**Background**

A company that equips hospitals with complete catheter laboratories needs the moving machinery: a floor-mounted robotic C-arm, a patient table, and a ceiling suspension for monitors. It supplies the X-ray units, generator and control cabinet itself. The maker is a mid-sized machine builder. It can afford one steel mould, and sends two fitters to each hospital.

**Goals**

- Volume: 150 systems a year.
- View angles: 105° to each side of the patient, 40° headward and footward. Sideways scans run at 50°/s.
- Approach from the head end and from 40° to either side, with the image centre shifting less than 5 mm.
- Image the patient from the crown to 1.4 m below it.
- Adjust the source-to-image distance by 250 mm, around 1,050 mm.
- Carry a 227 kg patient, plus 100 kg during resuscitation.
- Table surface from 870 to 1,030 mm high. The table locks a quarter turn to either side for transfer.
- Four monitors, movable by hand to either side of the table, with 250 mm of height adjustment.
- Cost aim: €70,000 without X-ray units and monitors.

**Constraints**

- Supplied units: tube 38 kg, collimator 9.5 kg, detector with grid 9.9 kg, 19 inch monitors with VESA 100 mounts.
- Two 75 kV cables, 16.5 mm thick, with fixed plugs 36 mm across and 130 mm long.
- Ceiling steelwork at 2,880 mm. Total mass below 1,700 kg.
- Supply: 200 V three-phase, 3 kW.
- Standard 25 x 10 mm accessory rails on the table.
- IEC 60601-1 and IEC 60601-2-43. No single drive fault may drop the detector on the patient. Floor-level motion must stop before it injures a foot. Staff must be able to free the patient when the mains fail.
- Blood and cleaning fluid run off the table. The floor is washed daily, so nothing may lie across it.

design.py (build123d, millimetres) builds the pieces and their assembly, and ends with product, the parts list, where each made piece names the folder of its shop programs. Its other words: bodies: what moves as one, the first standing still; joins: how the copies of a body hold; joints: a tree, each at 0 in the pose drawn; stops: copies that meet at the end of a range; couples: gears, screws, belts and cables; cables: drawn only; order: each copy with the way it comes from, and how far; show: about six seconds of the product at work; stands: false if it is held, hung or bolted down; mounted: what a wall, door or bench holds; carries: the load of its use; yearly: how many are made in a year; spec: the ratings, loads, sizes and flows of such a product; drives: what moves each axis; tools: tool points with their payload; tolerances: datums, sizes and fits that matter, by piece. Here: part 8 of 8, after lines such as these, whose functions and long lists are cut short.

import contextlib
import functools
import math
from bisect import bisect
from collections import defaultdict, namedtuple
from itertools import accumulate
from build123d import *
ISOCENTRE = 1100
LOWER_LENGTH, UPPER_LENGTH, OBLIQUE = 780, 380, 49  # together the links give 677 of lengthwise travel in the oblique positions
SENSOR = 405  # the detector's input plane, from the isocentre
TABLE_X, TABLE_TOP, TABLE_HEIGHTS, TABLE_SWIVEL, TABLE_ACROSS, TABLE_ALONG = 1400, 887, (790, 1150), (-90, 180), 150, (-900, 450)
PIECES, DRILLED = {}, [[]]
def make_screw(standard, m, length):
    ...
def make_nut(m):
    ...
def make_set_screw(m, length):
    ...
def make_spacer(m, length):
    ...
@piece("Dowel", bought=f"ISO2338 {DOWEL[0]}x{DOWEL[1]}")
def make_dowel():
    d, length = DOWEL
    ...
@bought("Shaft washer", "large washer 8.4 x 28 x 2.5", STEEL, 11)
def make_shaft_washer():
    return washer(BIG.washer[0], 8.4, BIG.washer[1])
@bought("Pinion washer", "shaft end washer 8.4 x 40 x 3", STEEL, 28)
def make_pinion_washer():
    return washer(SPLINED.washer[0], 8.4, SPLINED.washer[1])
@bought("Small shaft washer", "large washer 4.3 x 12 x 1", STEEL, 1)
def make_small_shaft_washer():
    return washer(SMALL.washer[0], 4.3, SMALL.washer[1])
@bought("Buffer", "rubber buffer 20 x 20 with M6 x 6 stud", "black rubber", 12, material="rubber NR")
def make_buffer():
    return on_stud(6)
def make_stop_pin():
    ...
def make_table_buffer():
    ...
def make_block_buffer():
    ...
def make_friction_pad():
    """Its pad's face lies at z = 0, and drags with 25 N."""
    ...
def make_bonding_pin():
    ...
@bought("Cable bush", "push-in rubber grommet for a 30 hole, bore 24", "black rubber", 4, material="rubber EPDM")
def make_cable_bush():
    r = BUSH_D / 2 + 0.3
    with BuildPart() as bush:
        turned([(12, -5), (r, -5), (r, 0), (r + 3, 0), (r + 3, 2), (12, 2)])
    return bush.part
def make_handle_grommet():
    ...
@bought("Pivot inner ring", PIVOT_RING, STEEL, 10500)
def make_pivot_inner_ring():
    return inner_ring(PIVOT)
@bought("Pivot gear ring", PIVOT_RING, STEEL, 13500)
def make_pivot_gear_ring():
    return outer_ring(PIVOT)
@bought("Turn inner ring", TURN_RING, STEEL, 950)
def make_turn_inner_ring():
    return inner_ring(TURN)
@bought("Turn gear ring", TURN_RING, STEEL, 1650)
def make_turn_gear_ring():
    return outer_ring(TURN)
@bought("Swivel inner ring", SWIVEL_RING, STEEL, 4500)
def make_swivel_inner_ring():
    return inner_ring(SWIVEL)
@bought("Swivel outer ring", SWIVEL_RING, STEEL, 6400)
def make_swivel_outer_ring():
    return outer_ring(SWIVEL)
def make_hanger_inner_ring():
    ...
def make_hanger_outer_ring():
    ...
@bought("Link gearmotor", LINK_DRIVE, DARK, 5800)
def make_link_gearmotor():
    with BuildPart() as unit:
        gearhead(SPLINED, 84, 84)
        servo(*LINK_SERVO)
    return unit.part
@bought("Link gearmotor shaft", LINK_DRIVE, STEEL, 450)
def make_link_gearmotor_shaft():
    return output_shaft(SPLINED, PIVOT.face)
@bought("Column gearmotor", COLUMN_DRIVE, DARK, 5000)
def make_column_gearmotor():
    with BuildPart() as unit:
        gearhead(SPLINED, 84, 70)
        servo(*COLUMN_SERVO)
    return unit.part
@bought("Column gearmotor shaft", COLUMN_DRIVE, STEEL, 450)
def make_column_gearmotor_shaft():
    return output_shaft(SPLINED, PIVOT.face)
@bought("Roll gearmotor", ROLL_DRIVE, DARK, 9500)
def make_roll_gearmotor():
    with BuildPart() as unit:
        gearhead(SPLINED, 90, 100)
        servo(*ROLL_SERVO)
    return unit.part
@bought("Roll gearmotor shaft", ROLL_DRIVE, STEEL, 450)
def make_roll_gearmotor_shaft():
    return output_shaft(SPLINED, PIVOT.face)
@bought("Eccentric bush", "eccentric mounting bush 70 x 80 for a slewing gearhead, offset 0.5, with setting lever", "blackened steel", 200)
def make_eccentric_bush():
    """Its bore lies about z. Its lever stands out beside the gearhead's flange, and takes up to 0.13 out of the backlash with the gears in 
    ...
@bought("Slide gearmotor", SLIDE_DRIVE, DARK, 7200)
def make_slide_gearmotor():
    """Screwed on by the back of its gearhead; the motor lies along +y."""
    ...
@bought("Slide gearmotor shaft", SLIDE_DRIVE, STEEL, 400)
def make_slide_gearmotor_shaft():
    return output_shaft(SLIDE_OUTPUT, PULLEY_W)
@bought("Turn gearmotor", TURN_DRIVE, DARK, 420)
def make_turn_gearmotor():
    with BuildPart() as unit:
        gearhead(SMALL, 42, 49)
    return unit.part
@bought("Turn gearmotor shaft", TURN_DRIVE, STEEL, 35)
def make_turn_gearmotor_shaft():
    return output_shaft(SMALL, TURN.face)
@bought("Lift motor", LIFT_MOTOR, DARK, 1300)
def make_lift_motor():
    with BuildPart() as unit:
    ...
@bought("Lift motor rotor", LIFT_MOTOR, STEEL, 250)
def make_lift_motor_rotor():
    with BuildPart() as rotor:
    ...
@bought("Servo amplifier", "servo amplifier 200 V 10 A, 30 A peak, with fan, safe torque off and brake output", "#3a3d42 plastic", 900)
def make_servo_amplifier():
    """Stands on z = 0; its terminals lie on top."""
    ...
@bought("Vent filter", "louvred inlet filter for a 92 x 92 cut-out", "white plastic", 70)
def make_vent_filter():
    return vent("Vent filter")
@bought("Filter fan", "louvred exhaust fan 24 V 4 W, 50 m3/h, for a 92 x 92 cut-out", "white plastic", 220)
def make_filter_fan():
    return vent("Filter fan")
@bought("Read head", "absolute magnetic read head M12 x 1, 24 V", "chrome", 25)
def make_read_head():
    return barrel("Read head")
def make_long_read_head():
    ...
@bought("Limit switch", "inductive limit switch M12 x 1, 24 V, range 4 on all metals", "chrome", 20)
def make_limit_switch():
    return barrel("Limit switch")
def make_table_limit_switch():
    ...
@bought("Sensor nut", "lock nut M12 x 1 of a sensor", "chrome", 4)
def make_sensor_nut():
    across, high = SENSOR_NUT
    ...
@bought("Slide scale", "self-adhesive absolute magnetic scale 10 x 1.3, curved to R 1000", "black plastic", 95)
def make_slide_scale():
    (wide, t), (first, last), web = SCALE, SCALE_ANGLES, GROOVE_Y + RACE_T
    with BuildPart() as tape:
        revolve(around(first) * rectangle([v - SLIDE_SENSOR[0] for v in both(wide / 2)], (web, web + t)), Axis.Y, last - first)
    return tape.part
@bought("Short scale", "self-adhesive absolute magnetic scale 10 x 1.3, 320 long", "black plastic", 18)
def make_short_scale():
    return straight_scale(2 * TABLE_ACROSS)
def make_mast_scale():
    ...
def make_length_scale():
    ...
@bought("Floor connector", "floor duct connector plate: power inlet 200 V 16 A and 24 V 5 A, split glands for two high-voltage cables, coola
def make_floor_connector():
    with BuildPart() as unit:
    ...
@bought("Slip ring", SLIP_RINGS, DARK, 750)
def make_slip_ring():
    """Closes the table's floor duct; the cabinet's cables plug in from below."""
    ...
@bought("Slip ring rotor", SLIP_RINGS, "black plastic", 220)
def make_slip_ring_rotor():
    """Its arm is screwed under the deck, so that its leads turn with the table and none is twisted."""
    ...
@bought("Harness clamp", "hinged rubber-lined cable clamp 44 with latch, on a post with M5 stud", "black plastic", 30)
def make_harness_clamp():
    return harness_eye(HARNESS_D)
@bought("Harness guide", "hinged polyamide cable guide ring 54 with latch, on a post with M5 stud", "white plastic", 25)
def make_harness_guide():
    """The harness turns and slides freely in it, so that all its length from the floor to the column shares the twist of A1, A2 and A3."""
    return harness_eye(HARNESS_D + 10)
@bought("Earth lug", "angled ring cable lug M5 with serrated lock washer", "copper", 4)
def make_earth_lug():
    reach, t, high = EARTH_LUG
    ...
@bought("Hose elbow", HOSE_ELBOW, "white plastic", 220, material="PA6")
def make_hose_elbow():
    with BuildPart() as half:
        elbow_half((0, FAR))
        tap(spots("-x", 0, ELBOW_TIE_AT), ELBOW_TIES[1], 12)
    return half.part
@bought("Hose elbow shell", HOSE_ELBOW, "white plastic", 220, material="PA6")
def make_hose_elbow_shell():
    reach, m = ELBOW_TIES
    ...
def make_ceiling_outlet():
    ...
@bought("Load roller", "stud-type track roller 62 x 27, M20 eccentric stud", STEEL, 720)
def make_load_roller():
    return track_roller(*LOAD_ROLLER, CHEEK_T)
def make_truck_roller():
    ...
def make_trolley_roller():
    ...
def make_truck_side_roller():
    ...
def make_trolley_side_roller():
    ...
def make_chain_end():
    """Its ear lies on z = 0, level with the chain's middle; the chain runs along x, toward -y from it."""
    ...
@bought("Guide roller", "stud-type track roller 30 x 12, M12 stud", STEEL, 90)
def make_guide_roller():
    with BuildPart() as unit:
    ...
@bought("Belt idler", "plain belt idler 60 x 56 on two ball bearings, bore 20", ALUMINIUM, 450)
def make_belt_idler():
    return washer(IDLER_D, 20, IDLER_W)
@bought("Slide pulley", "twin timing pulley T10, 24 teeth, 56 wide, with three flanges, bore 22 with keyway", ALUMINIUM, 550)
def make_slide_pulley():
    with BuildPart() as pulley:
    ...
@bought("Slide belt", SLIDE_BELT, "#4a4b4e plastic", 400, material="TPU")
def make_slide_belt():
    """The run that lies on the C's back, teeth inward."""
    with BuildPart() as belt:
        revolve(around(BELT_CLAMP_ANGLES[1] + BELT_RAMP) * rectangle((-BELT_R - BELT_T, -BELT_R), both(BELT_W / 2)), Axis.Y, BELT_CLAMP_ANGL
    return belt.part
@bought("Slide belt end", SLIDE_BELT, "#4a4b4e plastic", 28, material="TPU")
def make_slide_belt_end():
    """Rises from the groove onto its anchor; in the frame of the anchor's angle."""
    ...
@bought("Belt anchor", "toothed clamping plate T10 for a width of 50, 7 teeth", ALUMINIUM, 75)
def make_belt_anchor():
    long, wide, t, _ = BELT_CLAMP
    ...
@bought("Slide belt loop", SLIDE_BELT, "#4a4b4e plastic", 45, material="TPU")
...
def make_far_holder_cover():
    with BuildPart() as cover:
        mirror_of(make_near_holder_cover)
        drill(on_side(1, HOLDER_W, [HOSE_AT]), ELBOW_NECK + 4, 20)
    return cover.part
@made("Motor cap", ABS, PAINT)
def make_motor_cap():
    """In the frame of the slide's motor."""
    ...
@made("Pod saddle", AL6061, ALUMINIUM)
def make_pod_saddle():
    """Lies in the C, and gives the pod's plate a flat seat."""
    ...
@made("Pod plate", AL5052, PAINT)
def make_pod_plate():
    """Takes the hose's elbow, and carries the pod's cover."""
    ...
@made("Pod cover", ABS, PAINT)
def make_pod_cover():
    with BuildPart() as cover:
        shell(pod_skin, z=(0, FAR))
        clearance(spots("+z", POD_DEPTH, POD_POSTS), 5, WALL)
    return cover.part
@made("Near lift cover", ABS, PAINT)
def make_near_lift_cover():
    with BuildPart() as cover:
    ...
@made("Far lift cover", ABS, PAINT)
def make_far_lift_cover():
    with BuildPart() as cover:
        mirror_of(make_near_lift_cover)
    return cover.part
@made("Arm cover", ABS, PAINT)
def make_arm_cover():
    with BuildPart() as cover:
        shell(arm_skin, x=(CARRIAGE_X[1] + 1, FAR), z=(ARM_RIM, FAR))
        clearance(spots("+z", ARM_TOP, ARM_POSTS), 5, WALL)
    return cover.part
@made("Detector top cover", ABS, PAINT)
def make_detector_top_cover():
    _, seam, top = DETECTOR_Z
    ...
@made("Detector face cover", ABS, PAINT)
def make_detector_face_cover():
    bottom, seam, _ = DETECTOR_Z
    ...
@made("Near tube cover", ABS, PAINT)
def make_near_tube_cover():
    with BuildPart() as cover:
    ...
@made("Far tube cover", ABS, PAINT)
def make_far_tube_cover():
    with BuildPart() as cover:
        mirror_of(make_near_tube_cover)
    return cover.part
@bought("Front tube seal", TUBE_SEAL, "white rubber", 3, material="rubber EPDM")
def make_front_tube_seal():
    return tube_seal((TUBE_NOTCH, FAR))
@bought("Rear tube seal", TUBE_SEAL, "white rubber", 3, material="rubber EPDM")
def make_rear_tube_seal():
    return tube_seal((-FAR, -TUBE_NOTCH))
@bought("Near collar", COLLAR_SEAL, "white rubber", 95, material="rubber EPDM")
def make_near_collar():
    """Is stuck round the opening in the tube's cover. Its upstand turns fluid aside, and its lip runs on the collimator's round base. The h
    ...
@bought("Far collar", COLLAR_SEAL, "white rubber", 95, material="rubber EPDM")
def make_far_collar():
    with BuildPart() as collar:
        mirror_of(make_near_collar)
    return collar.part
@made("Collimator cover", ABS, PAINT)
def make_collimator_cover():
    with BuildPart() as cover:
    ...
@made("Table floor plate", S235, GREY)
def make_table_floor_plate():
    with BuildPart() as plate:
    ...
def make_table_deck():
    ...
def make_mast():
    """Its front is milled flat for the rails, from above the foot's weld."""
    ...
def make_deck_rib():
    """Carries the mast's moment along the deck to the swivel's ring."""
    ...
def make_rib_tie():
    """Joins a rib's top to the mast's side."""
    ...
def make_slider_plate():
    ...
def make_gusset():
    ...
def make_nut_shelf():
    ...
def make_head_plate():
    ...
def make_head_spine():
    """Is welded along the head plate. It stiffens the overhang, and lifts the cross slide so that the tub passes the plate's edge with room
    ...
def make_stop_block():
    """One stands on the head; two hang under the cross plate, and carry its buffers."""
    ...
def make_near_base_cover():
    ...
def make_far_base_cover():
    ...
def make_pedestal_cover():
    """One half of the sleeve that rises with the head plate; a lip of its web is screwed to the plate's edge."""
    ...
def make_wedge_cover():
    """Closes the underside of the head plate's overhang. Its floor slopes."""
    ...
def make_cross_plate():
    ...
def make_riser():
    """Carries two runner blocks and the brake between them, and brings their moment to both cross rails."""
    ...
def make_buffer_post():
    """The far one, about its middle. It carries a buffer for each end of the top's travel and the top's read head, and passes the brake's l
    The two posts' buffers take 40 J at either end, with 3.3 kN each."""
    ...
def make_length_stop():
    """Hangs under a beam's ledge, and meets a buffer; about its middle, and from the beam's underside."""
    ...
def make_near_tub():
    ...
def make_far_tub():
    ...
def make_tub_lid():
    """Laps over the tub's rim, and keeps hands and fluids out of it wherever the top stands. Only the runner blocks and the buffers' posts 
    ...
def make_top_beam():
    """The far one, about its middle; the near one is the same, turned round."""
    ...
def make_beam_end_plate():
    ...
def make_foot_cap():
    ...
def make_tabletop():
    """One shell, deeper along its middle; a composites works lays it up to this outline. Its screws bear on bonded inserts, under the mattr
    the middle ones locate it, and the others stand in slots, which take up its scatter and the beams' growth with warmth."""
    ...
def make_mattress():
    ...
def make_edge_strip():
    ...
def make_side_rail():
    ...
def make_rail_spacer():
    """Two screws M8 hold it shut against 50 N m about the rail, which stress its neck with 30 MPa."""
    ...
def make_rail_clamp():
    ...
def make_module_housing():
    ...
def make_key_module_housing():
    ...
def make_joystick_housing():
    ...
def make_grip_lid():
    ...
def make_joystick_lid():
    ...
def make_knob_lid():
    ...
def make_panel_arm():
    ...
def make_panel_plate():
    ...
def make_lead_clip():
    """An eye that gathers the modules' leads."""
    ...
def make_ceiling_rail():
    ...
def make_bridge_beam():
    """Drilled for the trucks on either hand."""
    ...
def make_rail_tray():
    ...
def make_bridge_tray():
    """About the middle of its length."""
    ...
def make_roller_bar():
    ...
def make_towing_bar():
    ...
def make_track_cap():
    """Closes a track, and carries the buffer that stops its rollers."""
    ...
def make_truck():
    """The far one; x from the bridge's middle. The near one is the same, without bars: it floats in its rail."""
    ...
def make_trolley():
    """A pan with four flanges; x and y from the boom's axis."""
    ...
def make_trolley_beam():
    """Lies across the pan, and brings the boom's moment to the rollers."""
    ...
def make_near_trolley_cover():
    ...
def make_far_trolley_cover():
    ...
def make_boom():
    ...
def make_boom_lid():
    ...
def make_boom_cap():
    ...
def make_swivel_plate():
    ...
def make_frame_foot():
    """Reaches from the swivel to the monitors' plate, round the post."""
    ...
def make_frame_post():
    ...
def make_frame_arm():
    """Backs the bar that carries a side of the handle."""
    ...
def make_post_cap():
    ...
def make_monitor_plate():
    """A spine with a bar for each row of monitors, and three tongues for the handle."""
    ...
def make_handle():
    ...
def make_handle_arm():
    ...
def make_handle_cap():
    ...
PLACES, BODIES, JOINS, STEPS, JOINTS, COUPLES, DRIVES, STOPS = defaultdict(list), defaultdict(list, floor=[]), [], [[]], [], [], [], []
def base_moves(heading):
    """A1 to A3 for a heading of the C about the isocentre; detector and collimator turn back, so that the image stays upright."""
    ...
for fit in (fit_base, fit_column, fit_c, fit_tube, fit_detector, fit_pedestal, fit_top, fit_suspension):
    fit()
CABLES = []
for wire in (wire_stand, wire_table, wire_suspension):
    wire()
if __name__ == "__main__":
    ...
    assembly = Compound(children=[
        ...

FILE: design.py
        *[at * make_table_deck() for at in PLACES["Table deck"]],  # Table deck
        *[at * make_mast() for at in PLACES["Mast"]],  # Mast
        *[at * make_deck_rib() for at in PLACES["Deck rib"]],  # Deck rib
        *[at * make_rib_tie() for at in PLACES["Rib tie"]],  # Rib tie
        *[at * make_mast_rail() for at in PLACES["Mast rail"]],  # Mast rail
        *[at * make_mast_block() for at in PLACES["Mast block"]],  # Mast block
        *[at * make_swivel_lock() for at in PLACES["Swivel lock"]],  # Swivel lock
        *[at * make_swivel_lock_bolt() for at in PLACES["Swivel lock bolt"]],  # Swivel lock bolt
        *[at * make_table_limit_switch() for at in PLACES["Table limit switch"]],  # Table limit switch
        *[at * make_long_read_head() for at in PLACES["Long read head"]],  # Long read head
        *[at * make_release_battery() for at in PLACES["Release battery"]],  # Release battery
        *[at * make_slider_plate() for at in PLACES["Slider plate"]],  # Slider plate
        *[at * make_gusset() for at in PLACES["Gusset"]],  # Gusset
        *[at * make_nut_shelf() for at in PLACES["Nut shelf"]],  # Nut shelf
        *[at * make_head_plate() for at in PLACES["Head plate"]],  # Head plate
        *[at * make_head_spine() for at in PLACES["Head spine"]],  # Head spine
        *[at * make_mast_scale() for at in PLACES["Mast scale"]],  # Mast scale
        *[at * make_jack_screw() for at in PLACES["Jack screw"]],  # Jack screw
        *[at * make_jack_nut() for at in PLACES["Jack nut"]],  # Jack nut
        *[at * make_jack_gearmotor() for at in PLACES["Jack gearmotor"]],  # Jack gearmotor
        *[at * make_jack_gearmotor_shaft() for at in PLACES["Jack gearmotor shaft"]],  # Jack gearmotor shaft
        *[at * make_magnet_brake() for at in PLACES["Magnet brake"]],  # Magnet brake
        *[at * make_stop_block() for at in PLACES["Stop block"]],  # Stop block
        *[at * make_cross_plate() for at in PLACES["Cross plate"]],  # Cross plate
        *[at * make_cross_rail() for at in PLACES["Cross rail"]],  # Cross rail
        *[at * make_cross_block() for at in PLACES["Cross block"]],  # Cross block
        *[at * make_table_buffer() for at in PLACES["Table buffer"]],  # Table buffer
        *[at * make_near_tub() for at in PLACES["Near tub"]],  # Near tub
        *[at * make_far_tub() for at in PLACES["Far tub"]],  # Far tub
        *[at * make_stop_button() for at in PLACES["Stop button"]],  # Stop button
        *[at * make_control_nut() for at in PLACES["Control nut"]],  # Control nut
        *[at * make_near_base_cover() for at in PLACES["Near base cover"]],  # Near base cover
        *[at * make_socket_panel() for at in PLACES["Socket panel"]],  # Socket panel
        *[at * make_far_base_cover() for at in PLACES["Far base cover"]],  # Far base cover
        *[at * make_bonding_pin() for at in PLACES["Bonding pin"]],  # Bonding pin
        *[at * make_wedge_cover() for at in PLACES["Wedge cover"]],  # Wedge cover
        *[at * make_handle_grommet() for at in PLACES["Handle grommet"]],  # Handle grommet
        *[at * make_pedestal_cover() for at in PLACES["Pedestal cover"]],  # Pedestal cover
        *[at * make_tabletop() for at in PLACES["Tabletop"]],  # Tabletop
        *[at * make_top_beam() for at in PLACES["Top beam"]],  # Top beam
        *[at * make_length_scale() for at in PLACES["Length scale"]],  # Length scale
        *[at * make_foot_cap() for at in PLACES["Foot cap"]],  # Foot cap
        *[at * make_length_rail() for at in PLACES["Length rail"]],  # Length rail
        *[at * make_length_block() for at in PLACES["Length block"]],  # Length block
        *[at * make_rail_brake() for at in PLACES["Rail brake"]],  # Rail brake
        *[at * make_length_stop() for at in PLACES["Length stop"]],  # Length stop
        *[at * make_beam_end_plate() for at in PLACES["Beam end plate"]],  # Beam end plate
        *[at * make_edge_strip() for at in PLACES["Edge strip"]],  # Edge strip
        *[at * make_rail_spacer() for at in PLACES["Rail spacer"]],  # Rail spacer
        *[at * make_side_rail() for at in PLACES["Side rail"]],  # Side rail
        *[at * make_riser() for at in PLACES["Riser"]],  # Riser
        *[at * make_tub_lid() for at in PLACES["Tub lid"]],  # Tub lid
        *[at * make_buffer_post() for at in PLACES["Buffer post"]],  # Buffer post
        *[at * make_block_buffer() for at in PLACES["Block buffer"]],  # Block buffer
        *[at * make_mattress() for at in PLACES["Mattress"]],  # Mattress
        *[at * make_panel_arm() for at in PLACES["Panel arm"]],  # Panel arm
        *[at * make_panel_plate() for at in PLACES["Panel plate"]],  # Panel plate
        *[at * make_touch_panel() for at in PLACES["Touch panel"]],  # Touch panel
        *[at * make_rail_clamp() for at in PLACES["Rail clamp"]],  # Rail clamp
        *[at * make_joystick_lid() for at in PLACES["Joystick lid"]],  # Joystick lid
        *[at * make_stand_joystick() for at in PLACES["Stand joystick"]],  # Stand joystick
        *[at * make_small_joystick() for at in PLACES["Small joystick"]],  # Small joystick
        *[at * make_joystick_housing() for at in PLACES["Joystick housing"]],  # Joystick housing
        *[at * make_push_key() for at in PLACES["Push key"]],  # Push key
        *[at * make_module_node() for at in PLACES["Module node"]],  # Module node
        *[at * make_grip_lid() for at in PLACES["Grip lid"]],  # Grip lid
        *[at * make_table_grip() for at in PLACES["Table grip"]],  # Table grip
        *[at * make_key_module_housing() for at in PLACES["Key module housing"]],  # Key module housing
        *[at * make_knob_lid() for at in PLACES["Knob lid"]],  # Knob lid
        *[at * make_leaf_knob() for at in PLACES["Leaf knob"]],  # Leaf knob
        *[at * make_module_housing() for at in PLACES["Module housing"]],  # Module housing
        *[at * make_lead_clip() for at in PLACES["Lead clip"]],  # Lead clip
        *[at * make_ceiling_rail() for at in PLACES["Ceiling rail"]],  # Ceiling rail
        *[at * make_rail_tray() for at in PLACES["Rail tray"]],  # Rail tray
        *[at * make_bridge_beam() for at in PLACES["Bridge beam"]],  # Bridge beam
        *[at * make_bridge_tray() for at in PLACES["Bridge tray"]],  # Bridge tray
        *[at * make_truck() for at in PLACES["Truck"]],  # Truck
        *[at * make_truck_roller() for at in PLACES["Truck roller"]],  # Truck roller
        *[at * make_towing_bar() for at in PLACES["Towing bar"]],  # Towing bar
        *[at * make_roller_bar() for at in PLACES["Roller bar"]],  # Roller bar
        *[at * make_truck_side_roller() for at in PLACES["Truck side roller"]],  # Truck side roller
        *[at * make_friction_pad() for at in PLACES["Friction pad"]],  # Friction pad
        *[at * make_trolley() for at in PLACES["Trolley"]],  # Trolley
        *[at * make_trolley_beam() for at in PLACES["Trolley beam"]],  # Trolley beam
        *[at * make_trolley_roller() for at in PLACES["Trolley roller"]],  # Trolley roller
        *[at * make_trolley_side_roller() for at in PLACES["Trolley side roller"]],  # Trolley side roller
        *[at * make_chain_end() for at in PLACES["Chain end"]],  # Chain end
        *[at * make_track_cap() for at in PLACES["Track cap"]],  # Track cap
        *[at * make_ceiling_outlet() for at in PLACES["Ceiling outlet"]],  # Ceiling outlet
        *[at * make_stop_pin() for at in PLACES["Stop pin"]],  # Stop pin
        *[at * make_near_trolley_cover() for at in PLACES["Near trolley cover"]],  # Near trolley cover
        *[at * make_far_trolley_cover() for at in PLACES["Far trolley cover"]],  # Far trolley cover
        *[at * make_hanger_inner_ring() for at in PLACES["Hanger inner ring"]],  # Hanger inner ring
        *[at * make_hanger_outer_ring() for at in PLACES["Hanger outer ring"]],  # Hanger outer ring
        *[at * make_telescope_sleeve() for at in PLACES["Telescope sleeve"]],  # Telescope sleeve
        *[at * make_telescope_tube() for at in PLACES["Telescope tube"]],  # Telescope tube
        *[at * make_boom() for at in PLACES["Boom"]],  # Boom
        *[at * make_boom_lid() for at in PLACES["Boom lid"]],  # Boom lid
        *[at * make_boom_cap() for at in PLACES["Boom cap"]],  # Boom cap
        *[at * make_swivel_plate() for at in PLACES["Swivel plate"]],  # Swivel plate
        *[at * make_monitor_plate() for at in PLACES["Monitor plate"]],  # Monitor plate
        *[at * make_frame_post() for at in PLACES["Frame post"]],  # Frame post
        *[at * make_frame_foot() for at in PLACES["Frame foot"]],  # Frame foot
        *[at * make_post_cap() for at in PLACES["Post cap"]],  # Post cap
        *[at * make_frame_arm() for at in PLACES["Frame arm"]],  # Frame arm
        *[at * make_mains_distributor() for at in PLACES["Mains distributor"]],  # Mains distributor
        *[at * make_star_knob() for at in PLACES["Star knob"]],  # Star knob
        *[at * make_monitor() for at in PLACES["Monitor"]],  # Monitor
        *[at * make_handle_arm() for at in PLACES["Handle arm"]],  # Handle arm
        *[at * make_handle() for at in PLACES["Handle"]],  # Handle
        *[at * make_handle_cap() for at in PLACES["Handle cap"]],  # Handle cap
        *[at * make_handle_plug() for at in PLACES["Handle plug"]],  # Handle plug
        *[at * make_handle_switch() for at in PLACES["Handle switch"]],  # Handle switch
        *[at * make_screw("ISO7380", 3, 6) for at in PLACES["Button screw M3x6"]],  # Button screw M3x6
        *[at * make_screw("ISO7380", 3, 8) for at in PLACES["Button screw M3x8"]],  # Button screw M3x8
        *[at * make_screw("ISO7380", 3, 12) for at in PLACES["Button screw M3x12"]],  # Button screw M3x12
        *[at * make_screw("ISO7380", 4, 8) for at in PLACES["Button screw M4x8"]],  # Button screw M4x8
        *[at * make_screw("ISO7380", 4, 10) for at in PLACES["Button screw M4x10"]],  # Button screw M4x10
        *[at * make_screw("ISO7380", 4, 12) for at in PLACES["Button screw M4x12"]],  # Button screw M4x12
        *[at * make_screw("ISO7380", 4, 16) for at in PLACES["Button screw M4x16"]],  # Button screw M4x16
        *[at * make_screw("ISO7380", 5, 10) for at in PLACES["Button screw M5x10"]],  # Button screw M5x10
        *[at * make_screw("ISO7380", 5, 16) for at in PLACES["Button screw M5x16"]],  # Button screw M5x16
        *[at * make_screw("ISO7380", 5, 30) for at in PLACES["Button screw M5x30"]],  # Button screw M5x30
        *[at * make_screw("ISO7380", 6, 16) for at in PLACES["Button screw M6x16"]],  # Button screw M6x16
        *[at * make_screw("ISO7380", 6, 20) for at in PLACES["Button screw M6x20"]],  # Button screw M6x20
        *[at * make_screw("ISO7380", 6, 30) for at in PLACES["Button screw M6x30"]],  # Button screw M6x30
        *[at * make_screw("ISO7380", 8, 16) for at in PLACES["Button screw M8x16"]],  # Button screw M8x16
        *[at * make_screw("ISO4762", 4, 8) for at in PLACES["Cap screw M4x8"]],  # Cap screw M4x8
        *[at * make_screw("ISO4762", 4, 20) for at in PLACES["Cap screw M4x20"]],  # Cap screw M4x20
        *[at * make_screw("ISO4762", 4, 25) for at in PLACES["Cap screw M4x25"]],  # Cap screw M4x25
        *[at * make_screw("ISO4762", 4, 30) for at in PLACES["Cap screw M4x30"]],  # Cap screw M4x30
        *[at * make_screw("ISO4762", 5, 10) for at in PLACES["Cap screw M5x10"]],  # Cap screw M5x10
        *[at * make_screw("ISO4762", 5, 12) for at in PLACES["Cap screw M5x12"]],  # Cap screw M5x12
        *[at * make_screw("ISO4762", 5, 16) for at in PLACES["Cap screw M5x16"]],  # Cap screw M5x16
        *[at * make_screw("ISO4762", 5, 20) for at in PLACES["Cap screw M5x20"]],  # Cap screw M5x20
        *[at * make_screw("ISO4762", 5, 25) for at in PLACES["Cap screw M5x25"]],  # Cap screw M5x25
        *[at * make_screw("ISO4762", 5, 30) for at in PLACES["Cap screw M5x30"]],  # Cap screw M5x30
        *[at * make_screw("ISO4762", 5, 35) for at in PLACES["Cap screw M5x35"]],  # Cap screw M5x35
        *[at * make_screw("ISO4762", 6, 12) for at in PLACES["Cap screw M6x12"]],  # Cap screw M6x12
        *[at * make_screw("ISO4762", 6, 16) for at in PLACES["Cap screw M6x16"]],  # Cap screw M6x16
        *[at * make_screw("ISO4762", 6, 20) for at in PLACES["Cap screw M6x20"]],  # Cap screw M6x20
        *[at * make_screw("ISO4762", 6, 25) for at in PLACES["Cap screw M6x25"]],  # Cap screw M6x25
        *[at * make_screw("ISO4762", 6, 30) for at in PLACES["Cap screw M6x30"]],  # Cap screw M6x30
        *[at * make_screw("ISO4762", 6, 40) for at in PLACES["Cap screw M6x40"]],  # Cap screw M6x40
        *[at * make_screw("ISO4762", 6, 50) for at in PLACES["Cap screw M6x50"]],  # Cap screw M6x50
        *[at * make_screw("ISO4762", 6, 60) for at in PLACES["Cap screw M6x60"]],  # Cap screw M6x60
        *[at * make_screw("ISO4762", 8, 20) for at in PLACES["Cap screw M8x20"]],  # Cap screw M8x20
        *[at * make_screw("ISO4762", 8, 25) for at in PLACES["Cap screw M8x25"]],  # Cap screw M8x25
        *[at * make_screw("ISO4762", 8, 30) for at in PLACES["Cap screw M8x30"]],  # Cap screw M8x30
        *[at * make_screw("ISO4762", 8, 35) for at in PLACES["Cap screw M8x35"]],  # Cap screw M8x35
        *[at * make_screw("ISO4762", 8, 50) for at in PLACES["Cap screw M8x50"]],  # Cap screw M8x50
        *[at * make_screw("ISO4762", 8, 60) for at in PLACES["Cap screw M8x60"]],  # Cap screw M8x60
        *[at * make_screw("ISO4762", 8, 90) for at in PLACES["Cap screw M8x90"]],  # Cap screw M8x90
        *[at * make_screw("ISO4762", 8, 100) for at in PLACES["Cap screw M8x100"]],  # Cap screw M8x100
        *[at * make_screw("ISO4762", 10, 20) for at in PLACES["Cap screw M10x20"]],  # Cap screw M10x20
        *[at * make_screw("ISO4762", 10, 35) for at in PLACES["Cap screw M10x35"]],  # Cap screw M10x35
        *[at * make_screw("ISO4762", 10, 40) for at in PLACES["Cap screw M10x40"]],  # Cap screw M10x40
        *[at * make_screw("ISO4762", 12, 45) for at in PLACES["Cap screw M12x45"]],  # Cap screw M12x45
        *[at * make_screw("ISO4762", 12, 50) for at in PLACES["Cap screw M12x50"]],  # Cap screw M12x50
        *[at * make_screw("ISO4762", 12, 75) for at in PLACES["Cap screw M12x75"]],  # Cap screw M12x75
        *[at * make_screw("ISO10642", 5, 16) for at in PLACES["Countersunk screw M5x16"]],  # Countersunk screw M5x16
        *[at * make_screw("ISO10642", 5, 20) for at in PLACES["Countersunk screw M5x20"]],  # Countersunk screw M5x20
        *[at * make_screw("ISO10642", 5, 25) for at in PLACES["Countersunk screw M5x25"]],  # Countersunk screw M5x25
        *[at * make_screw("ISO10642", 6, 16) for at in PLACES["Countersunk screw M6x16"]],  # Countersunk screw M6x16
        *[at * make_screw("ISO10642", 6, 20) for at in PLACES["Countersunk screw M6x20"]],  # Countersunk screw M6x20
        *[at * make_screw("ISO10642", 6, 25) for at in PLACES["Countersunk screw M6x25"]],  # Countersunk screw M6x25
        *[at * make_screw("ISO10642", 6, 30) for at in PLACES["Countersunk screw M6x30"]],  # Countersunk screw M6x30
        *[at * make_screw("ISO10642", 6, 35) for at in PLACES["Countersunk screw M6x35"]],  # Countersunk screw M6x35
        *[at * make_screw("ISO10642", 6, 45) for at in PLACES["Countersunk screw M6x45"]],  # Countersunk screw M6x45
        *[at * make_screw("ISO10642", 8, 25) for at in PLACES["Countersunk screw M8x25"]],  # Countersunk screw M8x25
        *[at * make_screw("ISO10642", 8, 40) for at in PLACES["Countersunk screw M8x40"]],  # Countersunk screw M8x40
        *[at * make_screw("ISO10642", 8, 45) for at in PLACES["Countersunk screw M8x45"]],  # Countersunk screw M8x45
        *[at * make_screw("ISO7380", 5, 8) for at in PLACES["Cover screw M5x8"]],  # Cover screw M5x8
        *[at * make_screw("ISO7380", 5, 10) for at in PLACES["Cover screw M5x10"]],  # Cover screw M5x10
        *[at * make_screw("ISO7380", 5, 12) for at in PLACES["Cover screw M5x12"]],  # Cover screw M5x12
        *[at * make_nut(3) for at in PLACES["Nut M3"]],  # Nut M3
        *[at * make_nut(6) for at in PLACES["Nut M6"]],  # Nut M6
        *[at * make_nut(16) for at in PLACES["Nut M16"]],  # Nut M16
        *[at * make_nut(20) for at in PLACES["Nut M20"]],  # Nut M20
        *[at * make_set_screw(4, 5) for at in PLACES["Set screw M4x5"]],  # Set screw M4x5
        *[at * make_spacer(3, 10) for at in PLACES["Spacer M3x10"]],  # Spacer M3x10
        *[at * make_spacer(3, 67) for at in PLACES["Spacer M3x67"]],  # Spacer M3x67
        *[at * make_spacer(5, 7) for at in PLACES["Spacer M5x7"]],  # Spacer M5x7
        *[at * make_spacer(5, 9) for at in PLACES["Spacer M5x9"]],  # Spacer M5x9
        *[at * make_spacer(5, 10) for at in PLACES["Spacer M5x10"]],  # Spacer M5x10
        *[at * make_spacer(5, 15) for at in PLACES["Spacer M5x15"]],  # Spacer M5x15
        *[at * make_spacer(5, 25) for at in PLACES["Spacer M5x25"]],  # Spacer M5x25
        *[at * make_spacer(5, 35) for at in PLACES["Spacer M5x35"]],  # Spacer M5x35
        *[at * make_spacer(5, 42) for at in PLACES["Spacer M5x42"]],  # Spacer M5x42
        *[at * make_spacer(5, 49) for at in PLACES["Spacer M5x49"]],  # Spacer M5x49
        *[at * make_spacer(5, 55) for at in PLACES["Spacer M5x55"]],  # Spacer M5x55
        *[at * make_spacer(5, 64) for at in PLACES["Spacer M5x64"]],  # Spacer M5x64
        *[at * make_spacer(5, 80) for at in PLACES["Spacer M5x80"]],  # Spacer M5x80
        *[at * make_spacer(5, 95) for at in PLACES["Spacer M5x95"]],  # Spacer M5x95
        *[at * make_spacer(5, 97) for at in PLACES["Spacer M5x97"]],  # Spacer M5x97
        *[at * make_spacer(6, 63) for at in PLACES["Spacer M6x63"]],  # Spacer M6x63
        *[at * make_spacer(6, 65) for at in PLACES["Spacer M6x65"]],  # Spacer M6x65
        *[at * make_spacer(6, 91) for at in PLACES["Spacer M6x91"]],  # Spacer M6x91
        *[at * make_spacer(8, 39) for at in PLACES["Spacer M8x39"]],  # Spacer M8x39
        *[at * make_spacer(8, 75) for at in PLACES["Spacer M8x75"]],  # Spacer M8x75
        *[at * make_spacer(8, 130) for at in PLACES["Spacer M8x130"]],  # Spacer M8x130
        *[at * make_spacer(8, 200) for at in PLACES["Spacer M8x200"]],  # Spacer M8x200
    ])

product = {
    "name": "Floor-mounted angiography C-arm system",
    "yearly": 150,

    "pieces": PIECES,
    "bodies": dict(BODIES),
    "joins": JOINS,
    "joints": JOINTS,
    "stops": STOPS,
    "couples": COUPLES,
    "drives": DRIVES,
    "tools": [{"on": "Detector carrier-1", "at": [0, 0, ISOCENTRE + SENSOR], "payload_kg": 2}, {"on": "Tabletop-1", "at": [TABLE_X - 600, 0, TABLE_TOP], "payload_kg": 227}],
    # The control cabinet, with a breaker or fuse for each supply rail, is left out; its cables end at the stand's floor connector, the table's slip ring and the ceiling outlet
    #   200 V three-phase, 16 A: to the six amplifiers in the column, looped from one to the next. Each gives 10 A, 30 A peak, and a 24 V brake output.
    #   200 V three-phase, 3 A, from the cabinet's inverter: to the table's jack motor.
    #   24 V, 5 A, with the two-channel stop loop and the RS-485 bus: to the safety board, and from its fuse to the fan and the node boards of lift and collimator.
    #   24 V, 3 A, with the bus: to the table's release battery, from there to its node board, and on to the base's sockets for foot switches, the read heads and the tableside controls.
    #   Two cables of 75 kV for anode and cathode, the anode's drive and two coolant hoses: to the X-ray tube. An optical fibre: to the flat panel.
    #   100 V, 3 A: by one cord to the distributor on the monitor frame, and from it to the four monitors, which have a video cable each. 24 V, 5 A: to the lifting column, through the cabinet's stop contactor and the rocker in the handle.
    # Earth leads bond the lugs of column, C, table deck, table head, cross plate, near top beam, far ceiling rail, bridge, trolley, boom and monitor frame; the deck has an equipotential pin.
    # Side rails and far beam are bonded through their screws, whose seats are left bare, and the near ceiling rail through the steelwork that carries both.
    # Each mains cable has its own earth core, which earths its motor or monitor and the link under it.
    # Amplifiers 1 to 6 drive roll, slide, detector lift, A3, A1 and A2; one orange cable to each motor holds power, brake and encoder.
    # The stand's eight read heads, one for each axis, join the encoder bus at the nearest motor. The table's four, for swivel, lift, across and along, join its node board's bus.
    # From these twelve the control knows where C and table stand, and slows and stops either before they meet.
    # It checks the speeds of A1 and of the detector lift on both read head and encoder, and opens the stop loop above their limits. Fast swings of the C are made by A3 alone.
    # The ball screw's own brake lies beside the lift motor's on amplifier 3. Both close at rest, and as soon as the carriage's scale and the motor's encoder disagree.
    # Lift node board: the detector's stepper with its encoder, both limit switches, and 24 V and bus for the flat panel with its keys and collision sensor.
    # Collimator node board: the collimator's stepper with its encoder, its collision sensor, the tube's thermal switch, and 24 V and bus for the collimator with its dose meter.
    # Table node board: a push key has one output draw the swivel's bolt; the grip has the other free the cross brake and both rail brakes; the lift's two limit switches.
    # The stop loop has leads of its own to the button in the tub and to the one in the joystick module; on the safety board it also runs through the bumper
    # and through the four switches behind the detector's face. While one of these is pressed, a hold-to-run key at the cabinet lets the stand back off, and do nothing else.
    # Any of them opens it: the safety board's relays drop, the amplifiers lose their torque enable, all brakes of the stand close, and both steppers lose their 24 V;
    # the cabinet cuts the jack's inverter and the lifting column's 24 V. The table's 24 V moves nothing and stays on, from the battery if the mains fail,
    # so that grip and key still free the top, and the patient can be pulled or swung clear of the C.
    # The safety board also feeds the two status lamps, and the fan, which draws 50 m3/h past the amplifiers: their 150 W warm it by 9 K.
    "cables": CABLES,
    # Before the rollers go on, both cheeks are screwed to the holder and set true to its ring's recess; the dowels' holes are reamed through both, and the three are marked as a set.
    "tolerances": {"together": [["Holder", "Near cheek"], ["Holder", "Far cheek"]]},
    "order": STEPS[0],
    "show": [
        {"move": {"table lift": 80, "table along": -250, "table across": 30, "monitors along": -200, "monitor lift": -80, "monitor swivel": 15}, "seconds": 1},
        {"move": {"roll": 45, "slide": 25, "detector lift": -90}, "seconds": 1.2},
        {"move": {"roll": -45, "slide": -25}, "seconds": 1.4},
        {"move": {"roll": 0, "slide": 0, "detector lift": -200, "table across": 0, **base_moves(-OBLIQUE / 2)}, "seconds": 1},
        {"move": base_moves(-OBLIQUE), "seconds": 0.8},
        {"move": {"detector lift": -100, **base_moves(-OBLIQUE / 2)}, "seconds": 0.7},
        {"move": {"detector lift": 0, "table lift": 0, "table along": 0, "monitors along": 0, "monitor lift": 0, "monitor swivel": 0, **base_moves(0)}, "seconds": 0.9},
    ],
    "carries": [{"on": ["Tabletop-1"], "newtons": 3210}],  # a patient of 227 kg, and 100 kg more for resuscitation
    "stands": False,
    "mounted": ["Floor plate-1", "Table floor plate-1", "Ceiling rail-1", "Ceiling rail-2", "Ceiling outlet-1"],
    # The mass is an estimate: 700 kg of stand, 50 of floor plate, 350 of table, and 200 of suspension with its monitors.
    "spec": {"grams": 1300000, "volts": 200, "watts": 3000, "mates": [["Monitor plate-1", "VESA 100"]]},
}
